**Background**

System integrators that equip body shops, foundries and packing lines need a floor-standing six-axis industrial robot arm for handling, palletising and spot welding. They buy a mid-priced machine. It works three shifts, and their own fitters look after it.

**Goals**
- Carry 170 kg, with the load's centre up to 300 mm ahead of the tool face.
- Reach 2700 mm from the base axis to the wrist centre.
- Serve stations all round the base, with no dead sector, and swing at 100°/s or more.
- Serve pallets 1.8 m from the base axis, with the tool face looking straight down at any height from 150 mm to 2.0 m above the floor.
- Repeat a position within ±0.1 mm.
- After a run-away into an end stop at the base or shoulder, need no more than a small spare part.
- Let a fitter find a joint's zero again without measuring equipment, and change the position-memory batteries without unplugging the robot.
- Bring two air lines and one signal line to the user near the wrist.

**Constraints**
- 200 robots a year.
- Mass up to 1250 kg, for the plants' lift trucks.
- Foot within 800 mm square, on existing floor plates: eight M20 anchors at (±246, ±318) and (±318, ±246) mm, and two 16 mm dowels at (−276, −276) and (276, 276).
- Tool face to ISO 9409-1-125-6-M10.
- Three-phase 380 V supply, 9 kW. The control cabinet is separate.
- IP54, 0 to 40 °C, with dust and weld spatter.
- The maker bends and welds sheet, turns, mills, grinds and cuts gears. Foundries, forges, moulders, heat treaters and coaters are within reach, and drives come from catalogues.

**Design reasoning**

## What 170 kg at 2.7 m asks

The load weighs 1.67 kN. Its centre lies 540 mm from the wrist centre if the tool face is 240 mm ahead of it.

- J5 (wrist bend): 1.67 × 0.54 = 0.90 kN m, or 0.94 with the hand's own weight. J4 (forearm roll) sees the same with the hand bent.
- J3 (elbow): 1.67 × 1.82 = 3.0 kN m from the load. I estimate 4.3 with the forearm.
- J2 (shoulder): 1.67 × 2.93 = 4.9 kN m from the load. I estimate 10.3 with the links.

The reach divides into 310 mm from J1 to J2, 1110 mm of upper arm, and √(1250² + 275²) = 1280 mm from elbow to wrist: 2700 mm.

## Choices that shape the arm

| Question | Chosen | Rejected |
|---|---|---|
| Weight on J2 | Gas spring, 33 kN at 165 mm: up to 5.4 kN m | A counterweight on a 0.5 m lever needs 1100 kg. With no balance, J2 asks 10.3 kN m of a 7.0 kN m reducer |
| Full turn of J1 | Stop dog that swings aside | A fixed 26 mm stop against a 42 mm sleeve at 282 mm radius loses about 14° |
| Wrist | One cheek | A fork adds a second cheek and bearing. The J5 reducer bears 2.7 kN m of tilt and sees about 0.94 at rest |
| J5 motor | Across the forearm, with a belt | On the J5 axis, a 188 mm long motor would stand out beside the wrist |
| Large links | Castings | Weldments need many plates, jigs and stress relief for the same pilots and gear rooms |

The upper arm hangs beside the turret, so the J2 motor can lie on its axis on the far side.

## Six drives against their loads

Motor torque is rated torque × ratio × efficiency. Efficiency is 0.82 at J5 and 0.85 elsewhere.

| Axis | Load at rest, kN m | Reducer, kN m | Motor gives, kN m | Motor speed at full axis speed |
|---|---|---|---|---|
| J1 | no weight | 3.1 | 35 × 148 → 4.4 | 120°/s: 2970 of 3000 rpm |
| J2 | 6.6 beyond the spring | 7.0 | 48 × 183 → 7.5 | 110°/s: 3360 of 3500 |
| J3 | 4.3 | 4.9 | 48 × 159 → 6.5 | 120°/s: 3180 of 3500 |
| J4 | 0.94 | 1.47 | 12.7 × 110 → 1.2 | 200°/s: 3650 of 4500 |
| J5 | 0.94 | 1.0 | 12.7 × 125 → 1.3 | 210°/s: 4380 of 4500 |
| J6 | none if centred | 0.60 | 8.3 × 81 → 0.57 | 265°/s: 3580 of 4500 |

The J5 motor sits in a closed forearm. I estimate that heat leaves it 1.04 kN m.

J1 and J4 use hollow reducers, each behind a spur stage, so that cables pass through the middle. The other reducers are solid. J2, J3 and J6 have their sun gear straight on the motor shaft, so those motor pilots must lie within 0.03 mm of the reducer pilots.

## Links: stiff near the base, light near the wrist

The upper arm is a box of about 245 × 160 mm with 11 mm walls. Its section modulus is about 560 cm³, so J2's peak of 11 kN m gives 20 MPa in the plain box. Stiffness matters more than strength, and ductile iron bends less than half as much as aluminium at the same section.

The forearm is aluminium, because its weight loads J1, J2 and J3. At its 196 mm neck with 9 mm walls the modulus is 236 cm³. Even J3's whole peak of 7.8 kN m would give 33 MPa there. Fatigue, and the sections through both links' windows, are still to be worked out.

## End stops that spare the castings

The J1 pin is 40 mm thick and stands in the turret. J1's peak of 7.8 kN m acts on it at a 215 mm lever, which is 36 kN. About 103 mm from the root, that gives 36 000 × 103 / 6260 = 590 MPa, against the 900 MPa yield that I ask of the tempered steel. The dog swings 33° either way onto a buttress right behind the pin, so it is pressed, not twisted. A run-away bends the pin, which is then changed. J2 has a 45 mm pin on the same principle. Both carry polyurethane sleeves.

## Materials and processes at 200 a year

| Pieces | Material | Process and what it asks |
|---|---|---|
| Base, turret, upper arm, elbow housing, adapter ring, tilt body | Ductile iron | Sand cast: draft, cores, usually 3 mm of stock on machined faces |
| Forearm, belt cover | Aluminium A356 | Sand cast; the forearm is heat treated |
| Tool flange, stop pins, dogs, balancer pins | 42CrMo4 | Turned or milled; the pins and dogs are hardened |
| Pinions, centre gears | 16MnCr5 | Turned, hobbed, case-hardened, honed |
| J6 motor disc, cable tubes | C45 | Turned |
| Box, covers, brackets, clamp plates, washers | S235 | Laser cut, folded where needed; no tooling |
| Gaskets | NBR, foam | Laser cut |

Motors with brakes and encoders, reducers, gas spring, belt, pulleys, bearings, seals and connectors are bought.

Rubber gaskets 2 mm thick are squeezed by only 0.4 mm. The connector box, hatch and tool plate therefore seal on milled lands, not on cast skin.

## Cables and air

Every motor has its own power and encoder cable. All leads to the arm climb through the 88 mm bore of the J1 tube. Those of J3 to J6, the tool lead and two air lines share a 30 mm conduit, which runs on through the hollow upper arm. At the elbow seven of them end in couplers. From there a 22 mm harness runs through the 52 mm bore of the J4 tube and can be changed whole. The user's air fittings and socket sit on a plate on the forearm.

## Assembly and service

1. Bolt the J1 reducer to the turret, lower the turret onto the base, and screw up the carrier from below.
2. Fit the J1 motor and J2 drive, the upper arm, and the balancer without pressure.
3. Add the elbow with its two drives, then adapter ring, forearm and hand.
4. Fit the J5 motor and belt. A cam tightens the belt from the open cover side.
5. Lay the cables, close the covers, charge the balancer, grease and calibrate.

Pilots centre the links, and a diamond dowel clocks each reducer's carrier. Zero is found with a pin through two reamed holes at J1 to J3, and with a 4 mm key at J4 to J6. The battery board comes out on its own small cover.

## Check against the brief

- **170 kg at 300 mm:** torque at rest met on the other axes, but not shown on J2, 6.6 of 7.0 kN m, and J5, 0.94 of 1.0. Both sums need weighed parts, and J2's the gas spring at 0 °C, where it is 7% weaker than at 20 °C. The J6 bearings see 1.67 × 0.365 = 0.61 kN m of tilt, for which the reducer's maker must give a rating. Loads in motion are to be tested.
- **Reach:** met, 2700 mm.
- **All-round service, 100°/s:** met, ±180° and 120°/s.
- **Pallets:** met. At 150 mm height J2, J3 and J5 stand at 47°, 24° and 20°; at 2.0 m, at 15°, −24° and 99°.
- **±0.1 mm:** to be tested. The J1 spur stage alone gives 0.12 / 150 / 35.6 × 2700 = 0.06 mm of total play at full reach.
- **Run-away:** to be tested. I estimate that the J1 pin absorbs 6.7 kJ and the J2 pin 6.2 kJ. Both figures are for a run-away at full speed, load and reach, and take 17° and 10° of overrun.
- **Zero and batteries:** met, as above.
- **Air and signal:** met, two fittings and one socket.
- **1250 kg:** met. The specified mass is 1121 kg, the sum of the parts as drawn. That leaves 129 kg for cables and grease.
- **Tool face:** missed. Circle, threads and pilot fit, but the outside is 172 mm and the standard's is 160 h8. The flange's front must be turned to that.
- **Foot, anchors:** met. The foot is 724 mm square, with its holes where the brief puts them. The connector box with its sockets overhangs it at the rear, to about 500 mm from the axis.
- **380 V, 9 kW:** open. J2 can take 6.6 × 1.92 / 0.85 = 14.9 kW for a moment. The buyer must say whether 9 kW limits the average or the peak; if the peak, the controller must slow heavy lifts.
- **IP54, 0 to 40 °C:** to be tested, the J5 motor first. Against weld spatter the open conduit, bellows and J6 leads still need covers or a proven sheath.
- **Three shifts:** not shown. The life of reducers, bearings and belt must be worked out for the buyer's cycle.
- **Mid price:** not costed.

Points that stay open:
- If the gas spring loses pressure, J2 asks 10.3 kN m and the robot must stop work. The brake holds it: 72 × 183 = 13 kN m. The loss shows in the torque that J2's amplifier measures. At slow, steady speed the motor gives at most 6600 / (183 × 0.85) = 42 N m with the spring charged. Without it, the worst pose takes 10 300 / (183 × 0.85) = 66 N m to lift and 10 300 × 0.85 / 183 = 48 N m to lower. The controller, which isn't in the model, must therefore open the stop circuit when J2 needs more than 45 N m to lift at slow speed or to stand still, or more than 32 N m to lower at slow speed. In motion these limits answer to the reducer's 7.0 kN m: 45 × 183 × 0.85 = 7000 N m, and 32 × 183 / 0.85 = 6900 N m. With the spring charged, lowering takes at most 6600 × 0.85 / 183 = 31 N m. At rest, friction can hide up to 45 × 183 / 0.85 = 9700 N m until the arm next moves slowly. Whether a cold spring or cold grease trips a limit too early, or the grease hides a loss when the arm is lowered, is to be tested.
- The J2 bearings may see an estimated 14.8 of their 15 kN m of tilt. That is too close for an estimate: J1's peak torque must come down, or J2 needs a reducer that bears more.
- At J3 = 80° with J4 near 60° or 98°, the belt cover would run about 4 mm into the upper arm. J3 therefore ends at 79°. Its buffers touch only at 81°, and 1° moves the wrist by 1280 × π / 180 = 22 mm. A run-away in such a pose would thus drive the cover up to 4 + 22 = 26 mm into the arm before they touch. That breaks the cover and can harm the J5 belt drive behind it. Before release J3's front stop must move to halt the arm short of 80°, and J3's range must end before its buffers touch. The cover can't be made flatter, as the pulley's screw ends about 2 mm under it.
- The conduit bows about 100 mm beyond the arm's side at the elbow, and needs that room in the cell, which the buyer must confirm.

design.py (build123d, millimetres) builds the pieces and their assembly, and ends with product, the parts list, where each made piece names the folder of its shop programs. Its other words: bodies: what moves as one, the first standing still; joins: how the copies of a body hold; joints: a tree, each at 0 in the pose drawn; stops: copies that meet at the end of a range; loops: pins that close a linkage; couples: gears, screws, belts and cables; followers: pushed along until they touch; cables: drawn only; order: each copy with the way it comes from, and how far; show: about six seconds of the product at work; stands: false if it is held, hung or bolted down; mounted: what a wall, door or bench holds; pushed: stays until it is moved on; slings: cloth or cord fast to two bodies; yearly: how many are made in a year; spec: the ratings, loads, sizes and flows of such a product; drives: what moves each axis; tools: tool points with their payload; tolerances: datums, sizes and fits that matter, by piece. Part 1 of 5:

FILE: design.py
"""Six-axis floor robot: 170 kg payload, 2700 mm reach. The arm points to -x, and the upper arm hangs on the -y side."""

import functools
import math
from bisect import bisect
from itertools import accumulate
from typing import NamedTuple

from build123d import *


# ---------------------------------------------------------------- axes
SHOULDER_X, SHOULDER_Z = -310, 710  # J2, from J1 and the floor
ARM_LENGTH = 1110  # J2 to J3
ELBOW_RISE = 275  # J3 to the forearm's line
FOREARM_LENGTH = 1250  # J3 to J5, along that line
HAND_LENGTH = 240  # J5 to the tool face
ELBOW_Z = SHOULDER_Z + ARM_LENGTH
WRIST_X, WRIST_Z = SHOULDER_X - FOREARM_LENGTH, ELBOW_Z + ELBOW_RISE
RANGES = {1: [-180, 180], 2: [-60, 90], 3: [-150, 79], 4: [-180, 180], 5: [-125, 125], 6: [-360, 360]}
OVERRUN = 2  # from the end of a range to its buffer
AT_SHOULDER, AT_ELBOW, AT_WRIST = Pos(SHOULDER_X, 0, SHOULDER_Z), Pos(SHOULDER_X, 0, ELBOW_Z), Pos(WRIST_X, 0, WRIST_Z)

# Where the masses of a casting meet, the pattern maker's fillets are left off
STOCK = 3  # on machined faces of castings
DRAFT, TALL_DRAFT = 1.5, 1
SLOPE = math.tan(math.radians(DRAFT))
SHEET = 3
DRILL_POINT = 118
LEAD = 1  # lead-in chamfer of pilots and seats
RUN_OUT = 2  # of the cutter, past the edge of a gasket's land
SLIP = 0.04  # off the diameter of a pilot
WIDE_SLIP = 0.1  # off that of a wide, turned spigot
PRESS = 0.02  # interference of a bearing's turning ring
FLOAT = 1  # room behind its standing ring, which slides in its bore
ZERO_KEY, ZERO_PIN = 4, 8  # setting key and pin, with which each joint's zero is found again
SQUEEZED = 0.8  # of its thickness, a rubber gasket when its screws are tight
RING_CORD, RING_STEP = 2, (2.7, 1.5)  # an O-ring round a pilot, and the width and depth of its step
PITCH = {3: 0.5, 4: 0.7, 5: 0.8, 6: 1, 8: 1.25, 10: 1.5, 12: 1.75, 16: 2, 20: 2.5}
CLEAR = {3: 3.4, 4: 4.5, 5: 5.5, 6: 6.6, 8: 9, 10: 11, 12: 13.5, 16: 17.5}
HEAD = {3: 5.5, 4: 7, 5: 8.5, 6: 10, 8: 13, 10: 16, 12: 18, 16: 24}
KEY_SIZE = {3: 2.5, 4: 3, 5: 4, 6: 5, 8: 6, 10: 8, 12: 10, 16: 14}
UP = (Align.CENTER, Align.CENTER, Align.MIN)
DOWN = (Align.CENTER, Align.CENTER, Align.MAX)


# ---------------------------------------------------------------- drawing aids
def face(way, x=0, y=0, z=0):
    """The plane through a point that looks along way. Upright planes have their own y up."""
    normal, across = {"+X": ((1, 0, 0), (0, 1, 0)), "-X": ((-1, 0, 0), (0, -1, 0)), "+Y": ((0, 1, 0), (-1, 0, 0)),
                      "-Y": ((0, -1, 0), (1, 0, 0)), "+Z": ((0, 0, 1), (1, 0, 0)), "-Z": ((0, 0, -1), (1, 0, 0))}[way]
    return Plane((x, y, z), x_dir=across, z_dir=normal)


def under(plane, z=0):
    """The plane at height z of another, looking back."""
    return Plane(plane.origin + plane.z_dir * z, x_dir=plane.x_dir, z_dir=-plane.z_dir)


def polar(radius, angle, x=0, y=0):
    return x + radius * math.cos(math.radians(angle)), y + radius * math.sin(math.radians(angle))


def beside(radius, angle, offset, x=0, y=0):
    """A point so far counter-clockwise of a radial line."""
    return polar(offset, angle + 90, *polar(radius, angle, x, y))


def ring(diameter, count, start=0):
    return [polar(diameter / 2, start + k * 360 / count) for k in range(count)]


def groups(diameter, count, step, start):
    """Three groups of holes on one circle, between a reducer's cranks."""
    return [polar(diameter / 2, start + 120 * g + (k - (count - 1) / 2) * step) for g in range(3) for k in range(count)]


def grid(width, height, x=0, y=0):
    return [(x + i * width / 2, y + j * height / 2) for i in (-1, 1) for j in (-1, 1)]


def flipped(spots):
    """The same spots, seen from the other side."""
    return [(x, -y) for x, y in spots]


def corners_cut(corners):
    """For each corner (u, v) or (u, v, radius): where its arc begins, its middle and its end."""
    arcs = []
    for before, here, after in zip([corners[-1], *corners], corners, [*corners[1:], corners[0]]):
        at = Vector(here[:2])
        a, b = ((Vector(other[:2]) - at).normalized() for other in (before, after))
        radius, half = abs(here[2]) if len(here) > 2 else 0, math.radians(a.get_angle(b)) / 2
        leg = radius / math.tan(half)
        arcs.append((at + a * leg, at + (a + b).normalized() * (radius / math.sin(half) - radius) if radius else at, at + b * leg))
    return arcs


def outline(corners, plane=Plane.XY):
    """A closed outline through corners (u, v) or (u, v, radius); a radius under 0 gives a chamfer."""
    if sum(a[0] * b[1] - b[0] * a[1] for a, b in zip(corners, [*corners[1:], corners[0]])) < 0:
        corners = corners[::-1]
    arcs, edges = corners_cut(corners), []
    for k, (start, middle, end) in enumerate(arcs):
        following = (k + 1) % len(arcs)
        if (arcs[following][0] - end).dot(Vector(corners[following][:2]) - Vector(corners[k][:2])) <= 0:
            raise ValueError(f"no room for the radii between {corners[k]} and {corners[following]}")
        if (end - start).length:
            edges.append(Edge.make_three_point_arc(start, middle, end) if corners[k][2] > 0 else Edge.make_line(start, end))
        edges.append(Edge.make_line(end, arcs[following][0]))
    return plane.from_local_coords(Face(Wire(edges)))


def oval(d1, d2, apart, plane=Plane.XY):
    """Two circles, the second further along x, and their tangents."""
    lean = math.degrees(math.acos((d1 - d2) / 2 / apart))
    a, b = polar(d1 / 2, lean), polar(d2 / 2, lean, apart)
    with BuildSketch(plane) as sketch:
        with BuildLine():
            ThreePointArc(a, (-d1 / 2, 0), (a[0], -a[1]))
            Line((a[0], -a[1]), (b[0], -b[1]))
            ThreePointArc((b[0], -b[1]), (apart + d2 / 2, 0), b)
            Line(b, a)
        make_face()
    return sketch.sketch


def turned(corners, at=Plane.XY):
    """A solid of revolution about the z of a plane, from corners (radius, z) or (radius, z, fillet)."""
    with BuildPart() as solid:
        revolve(outline(corners, Plane(at.origin, x_dir=at.x_dir, z_dir=-at.y_dir)), Axis(at.origin, at.z_dir))
    return solid.part


def ease(edges, size):
    """The solid with these edges rounded; a size under 0 chamfers them."""
    return fillet(edges, size) if size > 0 else chamfer(edges, -size)


def drawn(shape, low, high, lean=DRAFT):
    """A flat shape, extruded from low to high with draft both ways: it lies in the parting of a pattern or a core box."""
    with BuildPart() as solid:
        for amount in (low, high):
            if amount:
                extrude(shape, amount, taper=lean)
    return solid.part


def slab(corners, y0, y1, widest, near=0, far=0):
    """An outline in x and z at the y where it is widest, drafted from there to y0 and y1, with the edges of its near and far face eased."""
    with BuildPart() as solid:
        add(drawn(outline(corners, face("-Y", y=widest)), widest - y1, widest - y0))
        for end, radius in ((0, near), (-1, far)):
            if radius:
                add(ease(solid.faces().filter_by(Plane.XZ).sort_by(Axis.Y)[end].edges(), radius), mode=Mode.REPLACE)
    return solid.part


def pad(plane, width, height, depth, corner, edge=0, lean=0):
    """A rounded block whose top lies in a plane; it spreads by lean toward its foot."""
    with BuildPart() as solid:
        with BuildSketch(plane):
            RectangleRounded(width, height, corner)
        extrude(amount=-depth, taper=-lean)
        if edge:
            add(ease(solid.faces().sort_by(Axis(plane.origin, plane.z_dir))[-1].edges(), edge), mode=Mode.REPLACE)
    return solid.part


def boss(plane, diameter, depth, lean=0):
    """A round block whose top lies in a plane; it spreads by lean toward its foot."""
    return turned([(0, -depth), (diameter / 2 + depth * math.tan(math.radians(lean)), -depth), (diameter / 2, 0), (0, 0)], plane)


def cast_pad(plane, width, height, depth, corner, edge=0):
    return pad(plane, width, height, depth, corner, edge, DRAFT)


def cast_boss(plane, diameter, depth):
    return boss(plane, diameter, depth, DRAFT)


def rectangle(u0, u1, v0, v1, corner=0):
    return [(u0, v0, corner), (u1, v0, corner), (u1, v1, corner), (u0, v1, corner)]


def plan(corners, high):
    """An outline in x and y, drafted up and down from z = 0."""
    return drawn(outline(corners), -high, high)


def pillar(corners, low, top, lean=TALL_DRAFT):
    """An outline in x and y at the height top, which spreads down to low."""
    with BuildPart() as solid:
        extrude(outline(corners, face("+Z", z=top)), low - top, taper=-lean)
    return solid.part


class Seat(NamedTuple):
    """A machined face of a casting: a pad, or the floor of a pilot bore."""
    face: Plane
    d: float
    hole: float = 0  # the cast opening in its middle
    wall: float = 0  # depth of the bore; a pad has none
    stock: float = STOCK  # metal on the floor
    lead: float = 0
    second: tuple = ()  # an oval's other end: its diameter and distance

    def cutter(self):
        high = max(self.wall, self.stock) + 1
        if self.second:
            return Solid.extrude(oval(self.d, *self.second, self.face).face(), self.face.z_dir * high)
        r, top = self.d / 2, self.wall
        mouth = [(r, top - self.lead), (r + self.lead + 1, top + 1), (0, top + 1)] if self.lead else [(r, high), (0, high)]
        return turned([(0, 0), (r, 0), *mouth], self.face)


def pilot(plane, d, wall, hole=0, stock=STOCK):
    """A bore that locates a part, sunk into a face."""
    return Seat(plane.offset(-wall), d, hole, wall, stock, LEAD)


def sealed_pilot(plane, d, wall, hole):
    """A pilot bore with a step at its mouth, in which the part's flange squeezes an O-ring."""
    wide, deep = RING_STEP
    return [Seat(plane.offset(-deep), d + 2 * wide, hole, deep, deep), Seat(plane.offset(-wall), d, hole, wall - deep, wall - deep, LEAD / 2)]


def spot_faces(plane, spots, d, depth):
    return [Seat(Plane(plane.from_local_coords((u, v, 0)), plane.x_dir, plane.z_dir), d, wall=depth, stock=depth) for u, v in spots]


class Land(NamedTuple):
    """The milled frame round a window of a casting, on which a gasket seals."""
    face: Plane
    corners: list
    wide: float  # from its edge to the window, at the most

    def stock(self):
        with BuildPart() as stock:
            extrude(outline(self.corners, self.face), STOCK, taper=DRAFT)
        return stock.part

    def cutter(self):
        with BuildPart() as cut:
            with BuildSketch(self.face):
                add(outline(self.corners))
                offset(amount=RUN_OUT)
            extrude(amount=STOCK + 1)
        return cut.part


class Groove(NamedTuple):
    """A zero mark, milled along the x of its floor. At the joint's zero a setting key slides into both grooves of a pair."""
    floor: Plane
    length: float
    depth: float

    def cutter(self):
        with BuildPart() as slot:
            with BuildSketch(self.floor):
                SlotCenterToCenter(self.length, ZERO_KEY)
            extrude(amount=self.depth + 1)
        return slot.part


class Holes(NamedTuple):
    """Like holes in one face, which looks at the drill. With thread, d is the thread's size and depth that of its core hole."""
    face: Plane
    spots: list
    d: float
    depth: float
    thread: float = 0
    reamed: bool = False
    fine: float = 0  # pitch, if it isn't coarse

    @property
    def pitch(self):
        return self.fine or PITCH[self.d]

    @property
    def drill(self):
        return round(self.d - self.pitch + 0.001, 1) if self.thread else self.d

    def places(self, lift=0):
        return [self.face.location * Pos(u, v, lift) for u, v in self.spots]

    def cutters(self):
        r, core, tip = self.d / 2, self.drill / 2, self.drill / 2 / math.tan(math.radians(DRILL_POINT / 2))
        thread = [(r, -self.thread), (core, -self.thread)] if self.thread else []
        hole = turned([(0, 0.5), (r, 0.5), *thread, (core, -self.depth), (0, -self.depth - tip)])
        return [hole.moved(place) for place in self.places()]

    def threads(self):
        return [{"male": False, "d": self.d, "pitch": self.pitch, "from": list(p.position), "to": list((p * Pos(0, 0, -self.thread)).position)}
                for p in self.places()] if self.thread else []


def tapped(plane, spots, size, depth, fine=0):
    """Threads that a screw may enter to depth, with room under it for the tap."""
    pitch = fine or PITCH[size]
    return Holes(plane, spots, size, math.ceil(depth + 2 * pitch) + math.ceil(2 * pitch), math.ceil(depth + 2 * pitch), fine=fine)


def zero_hole(plane, spot, depth):
    """At the joint's zero a setting pin passes through both holes of a pair."""
    return Holes(plane, [spot], ZERO_PIN, depth, reamed=True)


def cutters(*features):
    return [c for f in features for c in (f.cutters() if isinstance(f, Holes) else [f.cutter()])]


def threads(*holes):
    return [t for h in holes for t in h.threads()]


# ---------------------------------------------------------------- bought drives
class Motor(NamedTuple):
    """An AC servo motor. Its flange lies on z = 0, the shaft points to -z and the sockets to +x."""
    square: float
    circle: float
    screw: int
    flange: float
    pilot: float
    length: float  # without the encoder
    cap_d: float
    cap_length: float
    shaft_d: float
    shaft_length: float
    key: tuple  # width, height, length, depth in the hub
    plugs: tuple  # power, encoder
    box: float = 0  # height of the terminal box under the power socket

    @property
    def spots(self):
        return ring(self.circle, 4, 45)

    @property
    def large(self):
        return self.square > 150


BIG_MOTOR = Motor(180, 200, 12, 18, 114.3, 334, 80, 48, 35, 79, (10, 8, 50, 3.3), (38, 28), 22)
LONG_MOTOR = BIG_MOTOR._replace(length=390, box=0)
MID_MOTOR = Motor(130, 145, 8, 12, 110, 158, 84, 30, 22, 50, (6, 6, 32, 2.8), (30, 20))
SMALL_MOTOR = Motor(110, 130, 8, 12, 95, 172, 76, 28, 19, 45, (6, 6, 28, 2.8), (26, 20))
MOTOR_SPIGOT = 4


class Reducer(NamedTuple):
    """A two-stage cycloidal reducer. Its carrier's face lies on z = 0, and the motor is toward +z."""
    outside: float
    body: float
    carrier: float
    bore: float
    length: float
    flange: tuple  # from, to
    case_spots: list
    case_screw: int
    ratio: float
    face_ring: float = 0  # bore of the O-ring in the carrier's face


J1_REDUCER = Reducer(480, 380, 340, 138, 101, (9, 51), ring(430, 24, 7.5), 12, 35.6, 250)
J2_REDUCER = Reducer(395, 346, 312, 52, 170, (30, 63), ring(374, 24, 7.5), 12, 183, 170)
J3_REDUCER = Reducer(325, 272, 250, 52, 138, (30, 62), ring(300, 24, 7.5), 12, 159, 144)
J4_REDUCER = Reducer(276, 232, 200, 80, 80, (31, 53), ring(256, 16, 11.25), 10, 33.62, 100)
J5_REDUCER = Reducer(206, 172, 150, 34, 80, (15, 33), ring(188, 16, 11.25), 8, 81)
J6_REDUCER = Reducer(184, 150, 130, 34, 68, (31, 53), ring(167, 16, 11.25), 8, 81, 70)
CARRIER_PILOT = 6
J1_SPOTS = ring(290, 12, 15)
J2_SMALL, J2_LARGE = groups(266, 6, 9.5, 3), groups(206, 2, 18, 3)
J3_SMALL, J3_LARGE = groups(224, 6, 13, 90), groups(172, 2, 20, 90)
J4_SPOTS = ring(156, 12)
J5_SPOTS = ring(114, 9)
J6_SPOTS = ring(102, 6, 15)


class Dowel(NamedTuple):
    """A diamond pin that clocks a link on its carrier. Its lands bear across the radius, and along it the pilot alone locates."""
    d: int
    length: int
    proud: float
    radius: float
    angle: float

    @property
    def spot(self):
        return polar(self.radius, self.angle)

    def seat(self, plane):
        """The hole that its shank is pressed into, in a face that looks against the joint's z."""
        return Holes(plane, flipped([self.spot]), self.d - DOWEL_PRESS, self.length - self.proud + 3, reamed=True)

    def socket(self, plane):
        return Holes(plane, [self.spot], self.d, self.proud + 3, reamed=True)


DOWEL_PRESS, DOWEL_PLAY, DOWEL_LAND = 0.03, 0.05, 0.8  # of the shank; of the head, and the width of its two lands
DOWEL_NECK = (1, 0.3)  # the undercut in which the lands and flats run out: length, depth
DOWELS = {1: Dowel(10, 30, 12, 145, 0), 2: Dowel(10, 30, 12, 133, 63), 3: Dowel(10, 30, 12, 112, 90), 4: Dowel(10, 30, 12, 78, 15),
          5: Dowel(8, 24, 10, 57, 20), 6: Dowel(8, 24, 10, 51, 45)}


class Gears(NamedTuple):
    """The spur stage ahead of a hollow reducer."""
    module: float
    pinion: int
    wheel: int
    width: float

    @property
    def apart(self):
        return self.module * (self.pinion + self.wheel) / 2


J1_GEARS, J4_GEARS = Gears(3, 24, 100, 30), Gears(2, 23, 75, 22)
BELT_PITCH, BELT_TEETH, BELT_WIDTH, SMALL_PULLEY, LARGE_PULLEY = 8, 98, 30, 22, 34
BELT_SPAN = 279.6
PLUG_SIZE, DRAIN_SIZE = 8, 12  # grease ports, M8 x 1, and the long drains, M12 x 1.5
FLUSH = {PLUG_SIZE: (1, 8), DRAIN_SIZE: (1.5, 10)}  # pitch and length of their DIN 906 plugs


def grease_ports(plane, spots, wall):
    return Holes(plane, spots, PLUG_SIZE, wall + 6, wall + 3, fine=1)


def grease_way(plane, depth, size=PLUG_SIZE):
    """A long passage, closed by a flush plug."""
    pitch, length = FLUSH[size]
    return Holes(plane, [(0, 0)], size, depth, length + 4 * pitch, fine=pitch)


def radial(radius, angle, z):
    """The plane that touches a cylinder about z."""
    return Plane((*polar(radius, angle), z), x_dir=(0, 0, 1), z_dir=(*polar(1, angle), 0))


# ---------------------------------------------------------------- base
FOOT, FOOT_CORNER, FOOT_HEIGHT, FOOT_GAP = 724, 70, 38, 350
WEB, WEB_Z = 702, (6, 30)
ANCHOR_NEAR, ANCHOR_FAR, ANCHOR_HOLE = 246, 318, 24
DOWEL_AT, DOWEL_HOLE = 276, 16
CONE_R, NECK_R, BASE_TOP, DECK_Z = 308, 248, 250, 215
BASE_WALL = 13
TUNNEL_END, TUNNEL_WIDTH, TUNNEL_TOP = 363, 440, 212
DOG_X, DOG_Z, DOG_HUB, DOG_NOSE, DOG_REACH = 364, 238, 44, 26, 100
DOG_SWING = 33  # the stop pin then meets its flank 2 degrees past the range
DOG_FLANK = DOG_SWING + math.degrees(math.acos((DOG_HUB - DOG_NOSE) / 2 / DOG_REACH))
ANVIL, ANVIL_Z = (42, 79), (TUNNEL_TOP + 3, 266)  # the face that the dog swings to: along its flank, and up; it lies right behind the pin, so that the dog isn't twisted
J1_ZERO_R, J1_ZERO_ANGLE, J1_DRAIN_R = 272, 75, 97
TUBE1_D, TUBE1_BORE, TUBE1_FLANGE = 100, 88, 134
J1 = face("+Z", z=BASE_TOP - CARRIER_PILOT)
BOX_Z, BOX_SPOTS = 104, [(u, v) for u in (-198, 198) for v in (-56, 0, 56)]

ANCHOR_SPOTS = grid(2 * ANCHOR_NEAR, 2 * ANCHOR_FAR) + grid(2 * ANCHOR_FAR, 2 * ANCHOR_NEAR)
ANCHOR_FACE = face("+Z", z=FOOT_HEIGHT - 3)
BASE_SEATS_BELOW = [*[Seat(face("-Z", x, y), 290) for x, y in grid((FOOT + FOOT_GAP) / 2, (FOOT + FOOT_GAP) / 2)], Seat(face("-Z", z=DECK_Z), 336, 244)]
BASE_SEATS_ABOVE = [Seat(face("+Z", z=BASE_TOP), 2 * NECK_R + 8, J1_REDUCER.carrier - 2 * STOCK),
                    pilot(face("+Z", z=BASE_TOP), J1_REDUCER.carrier, CARRIER_PILOT, TUBE1_BORE),
                    *sealed_pilot(J1, TUBE1_D, 6, TUBE1_BORE), Seat(face("+Z", DOG_X, 0, DOG_Z), 52)]
ANCHOR_HOLES = Holes(ANCHOR_FACE, ANCHOR_SPOTS, ANCHOR_HOLE, FOOT_HEIGHT)
FOOT_DOWELS = Holes(face("+Z", z=FOOT_HEIGHT), [(-DOWEL_AT, -DOWEL_AT), (DOWEL_AT, DOWEL_AT)], DOWEL_HOLE, FOOT_HEIGHT + 4, reamed=True)
J1_CARRIER_HOLES = Holes(face("-Z", z=DECK_Z), flipped(J1_SPOTS), CLEAR[16], 32)
TUBE1_HOLES = Holes(J1, ring(118, 4, 45), 6, 32, 29)
DOG_HOLE = tapped(face("+Z", DOG_X, 0, DOG_Z), [(0, 0)], 16, 22)
BOX_HOLES = tapped(face("+X", TUNNEL_END, 0, BOX_Z), BOX_SPOTS, 6, 12)
BOX_LAND = Land(BOX_HOLES.face, rectangle(-212, 212, -92, 92, 8), 32)
BASE_EARTH_HOLE = tapped(BOX_HOLES.face, [(150, 78)], 6, 11)
BRACKET_X, BRACKET_Y, BRACKET_TOP, BRACKET_SPOTS = 81, 4, DECK_Z + 4, [(-12, 47), (12, 47)]
BRACKET_HOLES = tapped(face("-Z", BRACKET_X, BRACKET_Y, BRACKET_TOP), flipped(BRACKET_SPOTS), 6, 10)
J1_DRAIN = grease_way(radial(NECK_R, 90, 233), 100, DRAIN_SIZE)  # runs on, narrower, to a hole under a crank of the reducer
J1_DRAIN_END = Holes(J1_DRAIN.face.offset(-J1_DRAIN.depth), [(0, 0)], 7, NECK_R - J1_DRAIN.depth - J1_DRAIN_R + 4)


def anvil(side, along, back=0):
    """A point so far along the flank of the dog, swung to one side, and so far behind it."""
    x, y = beside(DOG_HUB / 2 + back, DOG_FLANK, -along)
    return DOG_X - x, side * y


BASE_DOWEL_HOLE = DOWELS[1].socket(J1)
BASE_HOLES = [ANCHOR_HOLES, FOOT_DOWELS, J1_CARRIER_HOLES, TUBE1_HOLES, DOG_HOLE, BOX_HOLES, BASE_EARTH_HOLE, BRACKET_HOLES, BASE_DOWEL_HOLE,
              J1_DRAIN, J1_DRAIN_END, Holes(J1, [(0, J1_DRAIN_R)], 8, 11), zero_hole(face("+Z", z=BASE_TOP - 4), polar(J1_ZERO_R, J1_ZERO_ANGLE), 18),
              tapped(FOOT_DOWELS.face, [(202, 330)], 8, 10), Holes(radial(NECK_R + 0.5, 180, 218), [(-6, 0), (6, 0)], 3, 7)]  # and for the user's earth strap and a name plate


@functools.cache
def base_outside():
    with BuildPart() as base:
        with BuildSketch(Plane.XY.offset(WEB_Z[0])):
            RectangleRounded(WEB, WEB, FOOT_CORNER)
        extrude(amount=WEB_Z[1] - WEB_Z[0], taper=DRAFT)
        with BuildSketch(Plane.XY.offset(WEB_Z[0])):  # datum tabs
            RectangleRounded(FOOT - 6, 152, 5)
            RectangleRounded(152, FOOT - 6, 5)
        extrude(amount=WEB_Z[1] - WEB_Z[0] - 3, taper=DRAFT)
        with BuildSketch(Plane.XY.offset(WEB_Z[0])) as feet:
            RectangleRounded(FOOT, FOOT, FOOT_CORNER)
            Rectangle(FOOT_GAP, FOOT, mode=Mode.SUBTRACT)
            Rectangle(FOOT, FOOT_GAP, mode=Mode.SUBTRACT)
        extrude(amount=FOOT_HEIGHT - WEB_Z[0], taper=DRAFT)
        extrude(feet.sketch, -WEB_Z[0] - STOCK, taper=DRAFT)
        with Locations(*ANCHOR_HOLES.places()):  # seats of the anchors' washers
            Cone(20, 21, 4, align=UP, mode=Mode.SUBTRACT)
        add(turned([(0, 20), (CONE_R + 12, 20), (CONE_R + 12, WEB_Z[1] - 2), (CONE_R + 1, WEB_Z[1] + 4, 10), (CONE_R - 1, 84, 110), (NECK_R + 1, 186, 60),
                    (NECK_R - 1, BASE_TOP + STOCK), (0, BASE_TOP + STOCK)]))
        side, lean = TUNNEL_WIDTH / 2, 5
        extrude(outline([(-side, 10), (side, 10), (side - lean, TUNNEL_TOP, 10), (lean - side, TUNNEL_TOP, 10)], face("+X", TUNNEL_END)), -TUNNEL_END + 100)
        add(BOX_LAND.stock())
        for y in (-1, 1):  # ribs beside the tunnel, and the buttresses that the stop dog swings to
            with BuildSketch(Plane.XY.offset(20)):
                with Locations((TUNNEL_END - 38, y * (side - 15))):
                    RectangleRounded(44, 40, 12)
            extrude(amount=TUNNEL_TOP - 18, taper=DRAFT)
            with BuildPart():
                add(pillar([(*anvil(y, ANVIL[1], -2), 2), (*anvil(y, ANVIL[0], -2), 2), (TUNNEL_END - 6, y * 76, 20), (TUNNEL_END - 6, y * 190), (TUNNEL_END - 44, y * 190),
                            (TUNNEL_END - 44, y * 90, 20)], TUNNEL_TOP - 5, ANVIL_Z[1], DRAFT))
                extrude(outline([(y * 96, ANVIL_Z[1]), (y * 186, TUNNEL_TOP - 2), (y * 200, TUNNEL_TOP - 6), (y * 200, ANVIL_Z[1])], face("+X", TUNNEL_END)), -80, mode=Mode.SUBTRACT)
        with BuildSketch(Plane.XY.offset(100)):  # rib under the zero hole
            with Locations(polar(J1_ZERO_R - 22, J1_ZERO_ANGLE)):
                SlotCenterToCenter(44, 32, rotation=J1_ZERO_ANGLE)
        extrude(amount=BASE_TOP - 104, taper=DRAFT)
        add(turned([(0, TUNNEL_TOP - 9), (24, TUNNEL_TOP - 9), (23, DOG_Z + STOCK), (0, DOG_Z + STOCK)], face("+Z", DOG_X)))
    return base.part


@functools.cache
def base_rooms():
    """The hollow of the cone and the cable tunnel."""
    inner, neck = CONE_R - BASE_WALL, NECK_R - BASE_WALL - 2
    with BuildPart() as room:
        add(turned([(0, -40), (inner - 25, -40), (inner - 25, WEB_Z[1]), (inner, WEB_Z[1] + 8, -6), (inner - 2, 80, 100), (neck, 182, 50), (neck, DECK_Z + 8, -10),
                    (172, DECK_Z + 8), (164, DECK_Z - STOCK),
                    (126, DECK_Z - STOCK), (118, DECK_Z + 4), (TUBE1_BORE / 2, DECK_Z + 4), (TUBE1_BORE / 2, J1.origin.Z + STOCK),
                    (J1_REDUCER.carrier / 2 - STOCK, J1.origin.Z + STOCK),
                    (J1_REDUCER.carrier / 2 - STOCK, BASE_TOP + 20), (0, BASE_TOP + 20)]))
        add(pad(face("+X", TUNNEL_END - 22, 0, BOX_Z + 10), TUNNEL_WIDTH - 38, 166, 200, 16))
        add(pad(face("+X", TUNNEL_END + 20, 0, BOX_Z), 360, 136, 60, 16))
        add(boss(face("+Z", DOG_X - 8, 0, DOG_Z), 44, 54), mode=Mode.SUBTRACT)
    return room.part


def make_base():
    with BuildPart() as base:
        add(base_outside())
        add(base_rooms(), mode=Mode.SUBTRACT)
        add(cutters(*BASE_SEATS_BELOW, *BASE_SEATS_ABOVE, BOX_LAND), mode=Mode.SUBTRACT)
        for side in (-1, 1):
            corners = [anvil(side, along, back) for along, back in ((ANVIL[0] - 6, 0), (ANVIL[1] + 6, 0), (ANVIL[1] + 6, -8), (ANVIL[0] - 6, -8))]
            extrude(outline(corners, face("+Z", z=ANVIL_Z[0])), ANVIL_Z[1] - ANVIL_Z[0], mode=Mode.SUBTRACT)
        add(cutters(*BASE_HOLES), mode=Mode.SUBTRACT)
    return base.part


# ---------------------------------------------------------------- turret
DISC_R, DISC_Z, DISC_TOP, RIM_TOP = 310, J1.origin.Z + J1_REDUCER.flange[1], 334, 352
GEAR1_Z = 366  # underside of the centre gear
BEARING1, SEAL1 = (120, 150, 16), (TUBE1_D, 120, 12)
BEARING1_Z = GEAR1_Z + J1_GEARS.width + 2
DOME_TOP = 440
TURRET_PARTING, RING_PARTING = DISC_Z + 2, 33  # z of the pattern's parting, and y of that of the shoulder's two cores
MOTOR1_ANGLE, MOTOR1_Z, MOTOR1_PAD = 54, 445, 176
MOTOR1 = face("+Z", *polar(J1_GEARS.apart, MOTOR1_ANGLE), MOTOR1_Z)
RING_R, RING_Y = 205, (-22, 166)
J2_Y, MOTOR2_Y = -35, 172
J2, MOTOR2 = under(face("-Y", SHOULDER_X, J2_Y, SHOULDER_Z)), face("+Y", SHOULDER_X, MOTOR2_Y, SHOULDER_Z)
J2_SEAT = under(J2, J2_REDUCER.flange[1])
INPUT_SEAL = (50, 72, 8)
CHEEK_Y, CHEEK_TOP, BEAM_Y = (-283, -266), 682, (-15, RING_PARTING)  # the cheek at its top
BALANCER_Y, BALANCER_GAP = -150, 74
REAR_PIN, PIN_D, PIN_CORE = (275, 548), 40, 32
LUG_Y = ((-230, BALANCER_Y - BALANCER_GAP / 2), (BALANCER_Y + BALANCER_GAP / 2, -72))
FORK_SPOTS, FORK_Y = [(-112, 333), (128, 333)], 312
CONDUIT_D = 30
CLIP_FOOT, CLIP_BAND, CLIP_WALL = 8.5, 2, 2.8  # a cable clip: from the cable to its screw, and the thickness of its foot and of its lined loop
CLIP_REACH = CONDUIT_D / 2 + CLIP_FOOT
CLAMP1_SEAT = CHEEK_Y[0] - 6  # a land on the cheek, against which the plate squeezes the conduit
CLAMP1_Y, CLAMP1_SPOTS = CLAMP1_SEAT - CONDUIT_D + 1, grid(150, 54, 30, 472)
FORK_NEAR = CLAMP1_Y + 2  # with their draft the near fork pads end level with the clamp's bosses, and the casting lies on both


class StopPin(NamedTuple):
    """A tough pin that a crash bends. Its shank stands in a bore, it tapers over its free length, and its tip carries a buffer sleeve."""
    d: float
    shank: float
    free: float
    tip_d: float
    tip: float
    sleeve: float

    @property
    def buffer(self):
        return self.tip_d, self.sleeve, self.tip


J1_PIN, J2_PIN = StopPin(40, 58, 87, 32, 30, 42), StopPin(45, 70, 63, 38, 30, 76)
STOP_PIN_R, STOP_PIN_ROOT, STOP_PIN_LOCK, STOP_PIN_ROOM = 282, 370, 44, 88  # the height of its screw over its root, and its room to each side under the disc
J2_PIN_ANGLE, J2_PIN_R, J2_PIN_Y, J2_STOP_R, J2_STOP_Y = 97, 246, -30, 266, (RING_PARTING, 100)
J2_STOP_ANGLES = (J2_PIN_ANGLE + RANGES[2][0] - OVERRUN, J2_PIN_ANGLE + RANGES[2][1] + OVERRUN)  # of the pin, when its sleeve touches
J2_ZERO_R, J2_ZERO_ANGLE = 232, -20

TURRET_BOTTOM = face("-Z", z=DISC_Z)
TURRET_SEATS_BELOW = [Seat(TURRET_BOTTOM, J1_REDUCER.outside + 16, J1_REDUCER.body - 2 * STOCK), pilot(TURRET_BOTTOM, J1_REDUCER.body, 16, stock=0),
                      pilot(face("-Z", z=BEARING1_Z + 4), BEARING1[1], BEARING1[2] - 4 + FLOAT, 140, STOCK + FLOAT),
                      pilot(face("-Z", z=BEARING1_Z + BEARING1[2] + 4), SEAL1[1], SEAL1[2], TUBE1_D + 6)]
TURRET_SEATS_ABOVE = [Seat(MOTOR1, 262, 86), *sealed_pilot(MOTOR1, BIG_MOTOR.pilot, 6, 86)]


def motor_seats(plane):
    """Pad, pilot and seal seat for a motor on a solid reducer's axis."""
    return [Seat(plane, 252, 58), pilot(plane, BIG_MOTOR.pilot, 6, 58, 6), pilot(plane.offset(-6), INPUT_SEAL[1], 12, 58, 12)]


TURRET_SEATS_NEAR = [Seat(J2_SEAT, J2_REDUCER.outside + 1, J2_REDUCER.body - 2 * STOCK), pilot(J2_SEAT, J2_REDUCER.body, 18, stock=0)]
TURRET_SEATS_FAR = motor_seats(MOTOR2)
FORK_SEATS = [Seat(face("+Y", x, FORK_Y, z - 3), 104, stock=2 * STOCK) for x, z in FORK_SPOTS]
J1_CASE_HOLES = tapped(TURRET_BOTTOM, flipped(J1_REDUCER.case_spots), 12, 21)
STOP_PIN_BORE = Holes(face("-Z", -STOP_PIN_R, 0, STOP_PIN_ROOT), [(0, 0)], J1_PIN.d, J1_PIN.shank + 4, reamed=True)
STOP_PIN_HOLE = Holes(face("-Y", -STOP_PIN_R, -46, STOP_PIN_ROOT + STOP_PIN_LOCK), [(0, 0)], 8, 36, 33)
MOTOR1_HOLES = tapped(MOTOR1, BIG_MOTOR.spots, 12, 17)
J1_PORTS = grease_ports(face("+Z", z=418), [polar(140, 125), polar(140, 290)], 16)
J2_CASE_HOLES = tapped(J2_SEAT, J2_REDUCER.case_spots, 12, 22)
MOTOR2_HOLES = tapped(MOTOR2, BIG_MOTOR.spots, 12, 17)
J2_PORTS = grease_ports(face("+Y", SHOULDER_X, RING_Y[1], SHOULDER_Z), [(0, 145), (0, -145)], 16)
REAR_PIN_FACE = face("+Y", REAR_PIN[0], LUG_Y[1][1], REAR_PIN[1])
REAR_PIN_BORE = Holes(REAR_PIN_FACE, [(0, 0)], PIN_D, LUG_Y[1][1] - LUG_Y[0][0] - 12, reamed=True)
REAR_PIN_HOLES = tapped(REAR_PIN_FACE, ring(60, 2, 90), 6, 12)
CLAMP1_HOLES = tapped(face("-Y", y=CLAMP1_Y), CLAMP1_SPOTS, 6, 10)
BUNDLE_D = 22  # a motor's two cables, in one clip on the rear post or the far sill
BUNDLE_HOLES = [tapped(face("+Y", 220, RING_PARTING, 510), [(0, 0)], 6, 10), tapped(face("+Z", -80, 254, RIM_TOP + 12), [(0, 0)], 6, 10)]
KNOCK_OUT = Holes(face("-Y", y=LUG_Y[0][0]), [REAR_PIN], 16, 22)  # to drive the pin out
TURRET_BRACE = Holes(face("-Y", y=J2_STOP_Y[0]), [(-498, 582)], 14, J2_STOP_Y[1] - J2_STOP_Y[0] + 2)  # for the shipping brace
TURRET_HOLES = [J1_CASE_HOLES, STOP_PIN_BORE, STOP_PIN_HOLE, MOTOR1_HOLES, J1_PORTS, J2_CASE_HOLES, MOTOR2_HOLES, J2_PORTS, REAR_PIN_BORE, REAR_PIN_HOLES, CLAMP1_HOLES, KNOCK_OUT,
                zero_hole(face("+Z", z=RIM_TOP + 6), polar(J1_ZERO_R, J1_ZERO_ANGLE), 66), zero_hole(face("-Y", y=BEAM_Y[0]), polar(J2_ZERO_R, J2_ZERO_ANGLE, SHOULDER_X, SHOULDER_Z), 53),
                tapped(face("+Z", z=682), [(72, -2), (72, 20)], 5, 8),  # for the user's hoses
                TURRET_BRACE, *BUNDLE_HOLES, tapped(face("-Y", y=FORK_NEAR - 1), FORK_SPOTS, 20, 26), tapped(face("+Y", y=FORK_Y), [(-x, z) for x, z in FORK_SPOTS], 20, 26)]  # fork pockets


def j2_stop(end, radius, back=0):
    """A point of the rear (0) or front (1) stop, so far behind the face that the buffer meets."""
    return beside(radius, J2_STOP_ANGLES[end], (2 * end - 1) * (J2_PIN.sleeve / 2 + back), SHOULDER_X, SHOULDER_Z)


def pin_arch(wall):
    """The room in which the J1 stop pin bends either way; with wall, the metal round it."""
    inner, outer, side, low = STOP_PIN_R - J1_PIN.d / 2 - 1, STOP_PIN_R + J1_PIN.d / 2 + 1, J1_PIN.d / 2 + 1, DISC_Z - 10 + 3 * wall
    with BuildPart() as arch:
        add(turned([(inner - wall - 2, low), (outer + wall / 4, low), (outer, STOP_PIN_ROOT + 2 * wall), (inner - wall, STOP_PIN_ROOT + 2 * wall)]))
        foot = STOP_PIN_ROOM + 10 - wall
        extrude(outline([(-foot, low), (foot, low), (side + wall, STOP_PIN_ROOT + wall), (-side - wall, STOP_PIN_ROOT + wall)], face("+X")), -400, mode=Mode.INTERSECT)
    return arch.part


@functools.cache
def turret_outside():
    low = TURRET_PARTING
    with BuildPart() as rim:  # it rises toward the front rib
        add(turned([(DISC_R - 34, low), (DISC_R, low), (DISC_R - 2.5, 400), (DISC_R - 24, 400)]))
        extrude(outline([(-330, 398), (-190, RIM_TOP, 300), (330, RIM_TOP), (330, 410), (-330, 410)], face("-Y")), 330, both=True, mode=Mode.SUBTRACT)
    with BuildPart() as cheek:
        add(pillar(rectangle(-170, 240, *CHEEK_Y), low, CHEEK_TOP))
        extrude(outline([(-157, low), (-152, 452, 110), (-70, 600, 260), (96, CHEEK_TOP - 1, 260), (211, CHEEK_TOP - 1, 8), (218, low)], face("-Y")), 300, mode=Mode.INTERSECT)
        sides = cheek.faces().sort_by(SortBy.AREA)[-2:]
        fillet([edge for side in sides for edge in side.edges() if edge.center().Z > low + 1], 5)
    with BuildPart() as tower:  # of the J1 motor, with a lobe under each screw
        with BuildSketch(MOTOR1.offset(STOCK)) as top:
            Circle(71)
            with PolarLocations(BIG_MOTOR.circle / 2 - 20, 4, 45):
                SlotCenterToCenter(40, 26)
            fillet(top.vertices().sort_by_distance((0, 0, 0))[:8], 10)
        extrude(amount=DISC_TOP - 4 - MOTOR1_Z - STOCK, taper=-DRAFT)
    with BuildPart() as turret:
        # Disc, with the dome over the centre gear
        add(turned([(0, DISC_Z - STOCK), (243, DISC_Z - STOCK), (247, low), (DISC_R - 10, low), (DISC_R - 11, DISC_TOP),
                    (210, DISC_TOP, -10), (207, 364, -12), (182, 372, -8), (180, 418, -12), (96, 418, -8), (92, DOME_TOP, -5), (0, DOME_TOP)]))
        add([rim.part, tower.part, cheek.part, pin_arch(14)])
        add(turned([(0, DISC_TOP), (34, DISC_TOP), (43, STOP_PIN_ROOT), (41, STOP_PIN_ROOT + J1_PIN.shank, 4), (0, STOP_PIN_ROOT + J1_PIN.shank)], face("+Z", -STOP_PIN_R)))
        add(cast_boss(STOP_PIN_HOLE.face, 18, 12))
        add(pillar([(DISC_R - 8, -18), (DISC_R + 6, -12, 4), (DISC_R + 15, 0, 1.5), (DISC_R + 6, 12, 4), (DISC_R - 8, 18)], low, RIM_TOP - 2))  # a pointer to see the zero by
        # Shoulder ring on its pedestal
        ring_face = under(face("-Y", SHOULDER_X, 0, SHOULDER_Z))
        add(turned([(0, RING_Y[0]), (RING_R, RING_Y[0], -3), (RING_R + 1.2, RING_PARTING), (RING_R - 2, RING_Y[1], 34), (126, RING_Y[1]), (122, MOTOR2_Y + STOCK), (0, MOTOR2_Y + STOCK)],
                   ring_face))
        add(slab([(-107, 320), (-107, 690), (-485, 640), (-471, 560, 60), (-323, 340), (-296, 320)], -12, 118, RING_PARTING))
        add(slab([(-480, 570), (-340, 352, 40), (-300, 322), (-282, 342), (-312, 362, 40), (-450, 570)], -31, -6, -6, 3))  # front rib
        add(slab([j2_stop(0, 186), (*j2_stop(0, J2_STOP_R), 5), (*j2_stop(0, J2_STOP_R - 16, 62), 5), j2_stop(0, 160, 74)], *J2_STOP_Y, RING_PARTING))
        add(slab([j2_stop(1, 186), (*j2_stop(1, J2_STOP_R), 6), (-536, 572, 8), (-510, 554, 12), (-446, 530), (-440, 600)], *J2_STOP_Y, RING_PARTING))
        # Beam to the rear post, and the posts and lugs of the balancer's pin
        add(slab([(-150, 701), (60, 683), (214, 677, 8), (222, 655, 6), (258, 653, 6), (258, 605, 6), (-150, 611)], *BEAM_Y, RING_PARTING, -4))
        add(pillar([(214, LUG_Y[1][0] + 10, 4), (248, LUG_Y[1][0] + 10, 4), (248, LUG_Y[1][1] - 10, 4), (229, LUG_Y[1][1] - 4, 12), (229, 22, 4), (211, 22, 4)], DISC_TOP - 4, 648))
        add(pillar(rectangle(204, 232, CHEEK_Y[1] - 4, LUG_Y[0][1] - 10, 4), low, 670))
        add(cast_boss(BUNDLE_HOLES[0].face, 18, 14))
        for y0, y1 in LUG_Y:
            add(slab([(226, 661), (REAR_PIN[0] + 64, REAR_PIN[1], 46), (226, 435)], y0, y1, y1 if y1 < BALANCER_Y else y0, -3, -3))
        # Sills for the fork pockets
        for side, outer in ((-1, FORK_NEAR), (1, FORK_Y + 2)):
            add(cast_pad(face("+Z", 26, side * 268, RIM_TOP + 6), 346, 48, RIM_TOP + 6 - low, 8, -3))
            for x, z in FORK_SPOTS:
                add(cast_pad(face("+Z", x, outer - side * 23, z + 30), 62, 46, z + 30 - low, 4, -2))
        for x, z in CLAMP1_SPOTS:
            add(cast_boss(face("-Y", x, CLAMP1_Y, z), 20, 40))
        add(cast_pad(face("-Y", -44, CLAMP1_SEAT, 472), 24, 46, 8, 6))
        add(cast_boss(BUNDLE_HOLES[1].face, 18, 12))
    return turret.part


@functools.cache
def j1_room():
    body1, top = J1_REDUCER.body / 2, BEARING1_Z + BEARING1[2]
    with BuildPart() as room:
        add(turned([(0, DISC_Z - 30), (body1 - STOCK, DISC_Z - 30), (body1 - STOCK, DISC_Z + 13), (body1 + 5, DISC_Z + 15), (body1 + 4, 352, -4), (167, 358, -4),
                    (166, BEARING1_Z + 4, -4),
                    (BEARING1[1] / 2 - STOCK, BEARING1_Z + 4), (BEARING1[1] / 2 - STOCK, top - STOCK), (70, top - STOCK), (70, top + 4), (SEAL1[1] / 2 - STOCK, top + 4),
                    (SEAL1[1] / 2 - STOCK, top + 13),
                    (TUBE1_D / 2 + 3.5, top + 13), (TUBE1_D / 2 + 3, DOME_TOP + 20), (0, DOME_TOP + 20)]))
        add(cast_boss(MOTOR1.offset(20), 86, MOTOR1_Z + 20 - 348))
    return room.part


@functools.cache
def pedestal_room():
    with BuildPart() as pedestal:
        add(slab([(-121, 348, 14), (-121, 660), (-446, 600), (-441, 552), (-299, 348, 14)], 2, 104, RING_PARTING))
        add(boss(face("+Y", SHOULDER_X, 200, SHOULDER_Z), 2 * RING_R - 4, 400), mode=Mode.SUBTRACT)
        add(turned([(0, DISC_Z), (208, DISC_Z), (208, 372), (184, 378, 6), (183, 420, 14), (0, 420)]), mode=Mode.SUBTRACT)  # its floor follows the dome
        add([pin_arch(14), boss(face("+Z", -STOP_PIN_R, 0, STOP_PIN_ROOT + J1_PIN.shank), 82, 100)], mode=Mode.SUBTRACT)
        add(pad(face("-Y", -262, -70, STOP_PIN_ROOT + J1_PIN.shank + 25), 84, 50, 90, 20))
    return pedestal.part


@functools.cache
def j2_room():
    body2, seat, mouth = J2_REDUCER.body / 2, J2_SEAT.origin.Y, J2_REDUCER.outside / 2
    return turned([(0, -70), (mouth + 3, -70), (mouth + 1, seat - STOCK), (body2 - STOCK, seat - STOCK), (body2 - STOCK, seat + 15), (body2 + 3, seat + 17), (body2 + 3, seat + 40, -4),
                   (188, seat + 46, -6), (186, RING_Y[1] - 16, -16), (132, RING_Y[1] - 16), (120, RING_Y[1] - 26), (29, RING_Y[1] - 26), (29, MOTOR2_Y + 40), (0, MOTOR2_Y + 40)],
                  under(face("-Y", SHOULDER_X, 0, SHOULDER_Z)))

def stop_pocket():
    return slab([(*j2_stop(0, radius, back), 3) for radius, back in ((214, 16), (248, 16), (239, 50), (202, 56))], RING_PARTING, RING_PARTING + 10, RING_PARTING)


def stop_pin_core():
    """The J1 stop pin's bore is cast small."""
    return boss(STOP_PIN_BORE.face.offset(1), PIN_CORE, J1_PIN.shank + 2)


def beam_pockets():
    """In the beam's far side."""
    return [slab([(*corner, 8) for corner in corners], BEAM_Y[0] + 14, RING_PARTING, RING_PARTING)
            for corners in ([(-98, 681), (64, 666), (64, 624), (-98, 626)], [(80, 666), (196, 662), (196, 622), (80, 624)])]


@functools.cache
def turret_rooms():
    """The two gear rooms, the pedestal's hollow and the windows."""
    with BuildPart() as rooms:
        add([j1_room(), j2_room(), pedestal_room(), pin_arch(0), stop_pin_core(), stop_pocket(), *beam_pockets()])
        add(slab([(-31, 452, 14), (78, 452, 14), (78, 500, 14), (-31, 520, 14)], CHEEK_Y[0] - 10, CHEEK_Y[1] + 10, CHEEK_Y[0] - 10))  # way of the conduit
    return rooms.part


def make_turret():
    with BuildPart() as turret:
        add(turret_outside())
        add(turret_rooms(), mode=Mode.SUBTRACT)
        add(cutters(*TURRET_SEATS_BELOW, *TURRET_SEATS_ABOVE, *TURRET_SEATS_NEAR, *TURRET_SEATS_FAR, *FORK_SEATS), mode=Mode.SUBTRACT)
        add(cutters(*TURRET_HOLES), mode=Mode.SUBTRACT)
    return turret.part


# ---------------------------------------------------------------- upper arm, about J2
ARM_Y, ARM_PARTING, ARM_WALL = (-280, -120), -190, 11
HUB_R, HUB_LIP, HUB_FLOOR = 180, 196, -65
HEAD_R, HEAD_Y, HEAD_FLOOR, HEAD_RECESS = 163, -220, -197, 140
J3_Y = -172
FRONT_PIN, PIN_CAP, PIN_CAP_DEPTH = (-165, 10), 84, 8
SLOT_Y, SLOT_FILLET = (-224, -86), 30  # the balancer's slot; its front wall and roof blend into the hub's side
LEDGE_Y, CONDUIT_X = -232, (-50, -4)
CLAMP2_SPOTS, CLAMP3_SPOTS = [(CONDUIT_X[0] + s * 27, 246) for s in (-1, 1)], [(CONDUIT_X[1] + s * 27, 1032) for s in (-1, 1)]
CLIP2_AT, CLIP3_AT = (CONDUIT_X[0] + CLIP_REACH, 348), (CONDUIT_X[1] + CLIP_REACH, 996)
ACCESS_AT, ACCESS_SIZE = (8, 719), (100, 130)
ACCESS_Y, ACCESS_SPOTS = ARM_Y[0] - 2, grid(ACCESS_SIZE[0] - 20, ACCESS_SIZE[1] - 20, *ACCESS_AT)
J3_LUG_ANGLE, J3_LUG_R, J3_LUG_WIDE, J3_BUFFER = 262, (196, 223), 32, (25, 15, 8)  # two buffers a side
J3_BUFFER_Y, J3_LUG_TOP = -106, -93
J2_PIN_BOSS, J2_PIN_FLOOR = 90, 10
J3_ZERO_AT, J3_ZERO_PIN = (-186, 94), 13  # the shipping brace's hole
FACET = [(70, -236, 30), (140, -214, 56), (280, -189, 50), (400, -180, 50), (700, -172, 46), (1000, -165, 36)]  # on the beam's front edge: z, the edge's x, width


J2_HUB, J3_HUB = face("+Y", y=J2_Y + CARRIER_PILOT), face("+Y", 0, J3_Y + CARRIER_PILOT, ARM_LENGTH)
HUB_FACE, HEAD_FACE = face("-Y", y=HUB_FLOOR), face("-Y", 0, HEAD_FLOOR, ARM_LENGTH)
FRONT_PIN_FACE = face("-Y", FRONT_PIN[0], ARM_Y[0] + PIN_CAP_DEPTH, FRONT_PIN[1])
ARM_SEATS_FAR = [pilot(J2_HUB, J2_REDUCER.carrier, CARRIER_PILOT, 160), pilot(J3_HUB, J3_REDUCER.carrier, CARRIER_PILOT, 140)]
J2_PIN_FACE = face("+Y", polar(J2_PIN_R, J2_PIN_ANGLE)[0], J2_PIN_Y, polar(J2_PIN_R, J2_PIN_ANGLE)[1])
J2_PIN_SEAT = pilot(J2_PIN_FACE, J2_PIN.d, J2_PIN.shank, stock=J2_PIN.shank)
J2_PIN_HOLE = Holes(J2_PIN_SEAT.face, [(0, 0)], CLEAR[8], J2_PIN_FLOOR + 3)
ARM_SEATS_NEAR = [Seat(FRONT_PIN_FACE, PIN_CAP + 2, PIN_CORE, PIN_CAP_DEPTH, PIN_CAP_DEPTH), *spot_faces(HEAD_FACE, J3_SMALL, 22, 3),
                  *spot_faces(HEAD_FACE, J3_LARGE, 27, 3)]
HUB_SPOT_FACES = [*spot_faces(HUB_FACE, J2_SMALL, 24, STOCK), *spot_faces(HUB_FACE, J2_LARGE, 28, STOCK)]  # cut through the cheek's window
J2_HUB_HOLES = [Holes(under(HUB_FACE, HUB_FLOOR - J2_Y), flipped(spots), CLEAR[size], 36) for spots, size in ((J2_SMALL, 12), (J2_LARGE, 16))]
J3_HUB_HOLES = [Holes(HEAD_FACE, spots, CLEAR[size], 28) for spots, size in ((J3_SMALL, 12), (J3_LARGE, 16))]
ARM_PORTS = [grease_ports(HUB_FACE.offset(STOCK), [(52, -14)], 25), grease_ports(HEAD_FACE.offset(3), [(44, 36)], 20)]
FRONT_PIN_BORE = Holes(FRONT_PIN_FACE, [(0, 0)], PIN_D, 206, reamed=True)
FRONT_PIN_HOLES = tapped(FRONT_PIN_FACE, ring(66, 4), 5, 10)
CLAMP2_HOLES, CLAMP3_HOLES = (tapped(face("-Y", y=LEDGE_Y), spots, 6, 10) for spots in (CLAMP2_SPOTS, CLAMP3_SPOTS))
CLIP_HOLES = Holes(face("-Y", y=LEDGE_Y), [CLIP2_AT, CLIP3_AT], 6, 22, 20)
ACCESS_HOLES = tapped(face("-Y", y=ACCESS_Y), ACCESS_SPOTS, 6, 8)
J3_BUFFER_FACES = [Plane((x, J3_BUFFER_Y, z), x_dir=(polar(1, J3_LUG_ANGLE)[0], 0, polar(1, J3_LUG_ANGLE)[1]), z_dir=(u, SLOPE, w))  # on the lug's drafted flanks
                   for radius in J3_LUG_R for side in (1, -1)
                   for (x, z), (u, w) in [(beside(radius, J3_LUG_ANGLE, side * J3_LUG_WIDE / 2, 0, ARM_LENGTH), polar(1, J3_LUG_ANGLE + side * 90))]]
ARM_BRACE = Holes(face("-Y", 0, HEAD_Y + 4, ARM_LENGTH), [J3_ZERO_AT], J3_ZERO_PIN, 50, reamed=True)
PIN_VENT = Holes(face("+Y", FRONT_PIN[0], J2_HUB.origin.Y, FRONT_PIN[1]), [(0, 0)], 8, 46)
ARM_DOWEL_HOLES = [DOWELS[2].socket(under(face("-Y", y=J2_Y))), DOWELS[3].socket(under(face("-Y", 0, J3_Y, ARM_LENGTH)))]
ARM_HOLES = [*J2_HUB_HOLES, *J3_HUB_HOLES, *ARM_PORTS, FRONT_PIN_BORE, FRONT_PIN_HOLES, CLAMP2_HOLES, CLAMP3_HOLES, CLIP_HOLES, ACCESS_HOLES, ARM_BRACE, PIN_VENT,
             J2_PIN_HOLE, *[tapped(flank, [(0, 0)], J3_BUFFER[2], 12) for flank in J3_BUFFER_FACES],
             *ARM_DOWEL_HOLES, zero_hole(under(face("-Y", y=J2_HUB.origin.Y)), polar(J2_ZERO_R, -J2_ZERO_ANGLE), 17),
             tapped(face("-Y", y=ARM_Y[0] - 2), [(32, 317), (32, 361)], 6, 6)]  # for the user's hoses


def on_head(x, z, side):
    """Where a line from a point touches the arm's head."""
    turn = math.atan2(z - ARM_LENGTH, x) + side * math.acos(HEAD_R / math.dist((x, z), (0, ARM_LENGTH)))
    return polar(HEAD_R, math.degrees(turn), 0, ARM_LENGTH)


def arm_outline(plane):
    """The beam from the balancer's eye to the head, as seen from the side."""
    front, back = on_head(-181, 370, -1), on_head(72, 765, 1)
    with BuildSketch(plane) as sketch:
        with BuildLine():
            FilletPolyline(front, (-181, 370), (-199, 200), (-273, -63), (72, -63), (72, 765), back, radius=[700, 700, 82, 232, 620])
            ThreePointArc(back, (0, ARM_LENGTH + HEAD_R), front)
        make_face()
    return sketch.sketch


def facet(wall=0):
    """What lies before the facet; with wall, before its inner side."""
    with BuildPart() as wedge:
        loft([outline([(x - 20, ARM_Y[0] + wall + 0.3 * (wide + 20)), (x - 20, ARM_Y[0] - 6), (x + wide + 20 + wall / 0.3, ARM_Y[0] - 6)], face("+Z", z=z))
              for z, x, wide in FACET], ruled=True)
    return wedge.part


@functools.cache
def arm_outside():
    near, far = ARM_Y
    rim, floor = J2_HUB.origin.Y, J3_HUB.origin.Y - 2
    with BuildPart() as beam:
        add(drawn(arm_outline(face("-Y", y=ARM_PARTING)), ARM_PARTING - far, ARM_PARTING - near))
        fillet(beam.faces().filter_by(Plane.XZ).edges(), 16)
        add(facet(), mode=Mode.SUBTRACT)
        # The head is thinner, and clears the J3 reducer behind
        extrude(outline([(near - 5, 1014), (near, 1016, 10), (HEAD_Y, 1056, 30), (HEAD_Y, 1300), (near - 5, 1300)], face("+X", 200)), -400, mode=Mode.SUBTRACT)
        add(turned([(0, 0), (186, 0, -10), (188, 60), (0, 60)], J3_HUB), mode=Mode.SUBTRACT)
        for x0, x1, z in ((-190, -100, 1002), (70, 150, 960)):  # blunts the two horns that this leaves
            add(slab(rectangle(x0, x1, z, ARM_LENGTH - 20), J3_HUB.origin.Y + 10, far + 5, far + 5), mode=Mode.SUBTRACT)
    with BuildPart() as spread:  # of the beam to the hub
        add(slab([(-164, 440), (-196, 200, 600), (-247, 30, 80), (-215, -56, 60), (-90, -54), (66, 100), (66, 440)], ARM_PARTING, J2_Y - 1, ARM_PARTING, 0, 10))
        extrude(outline([(J2_Y + 4, 196), (far - 6, 436), (far - 6, 460), (J2_Y + 4, 460)], face("+X", 200)), -500, mode=Mode.SUBTRACT)
    with BuildPart() as arm:
        add([beam.part, spread.part, cast_boss(J2_PIN_FACE, J2_PIN_BOSS, J2_PIN.shank + J2_PIN_FLOOR)])
        add(turned([(0, -78), (HUB_R - 2, -78, -4), (HUB_R, rim - 11, 3), (HUB_LIP + 0.3, rim - 11, -1), (HUB_LIP, rim), (0, rim)], face("+Y")))
        add(slab([(*beside(radius, J2_ZERO_ANGLE, side), corner) for radius, side, corner in ((170, -18, 0), (J2_ZERO_R + 11, -11, 9), (J2_ZERO_R + 11, 11, 9), (170, 18, 0))],
                 rim - 12, rim, rim - 12))
        radii, half = (J3_LUG_R[0] - 15, J3_LUG_R[1] + 17), J3_LUG_WIDE / 2 + (J3_BUFFER_Y - floor) * SLOPE  # stop lug
        add(slab([(*beside(radii[k], J3_LUG_ANGLE, side * half, 0, ARM_LENGTH), 3) for k, side in ((0, -1), (1, -1), (1, 1), (0, 1))], floor, J3_LUG_TOP, floor))
        add(slab([(-106, ARM_LENGTH + 114), (-208, ARM_LENGTH + 116, 10), (-204, ARM_LENGTH + 78, 20), (-158, ARM_LENGTH + 26), (-132, ARM_LENGTH + 76)], HEAD_Y + 4, -172, ARM_PARTING, -2, -2))
        add(cast_pad(face("-Y", ACCESS_AT[0], ACCESS_Y, ACCESS_AT[1]), ACCESS_SIZE[0] + 4, ACCESS_SIZE[1] + 4, 22, 10))
        add(cast_pad(face("-Y", 32, near - 2, 339), 18, 66, 8, 4))
        for hub_face, d, relief in ((J2_HUB, J2_REDUCER.carrier, 160), (J3_HUB, J3_REDUCER.carrier, 140)):  # the recesses for the carriers
            add(turned([(0, -14), (relief / 2 - 6, -14), (relief / 2, -CARRIER_PILOT + STOCK), (d / 2 - STOCK - 0.5, -CARRIER_PILOT + STOCK), (d / 2 - STOCK, 3), (0, 3)],
                       hub_face), mode=Mode.SUBTRACT)
    return arm.part
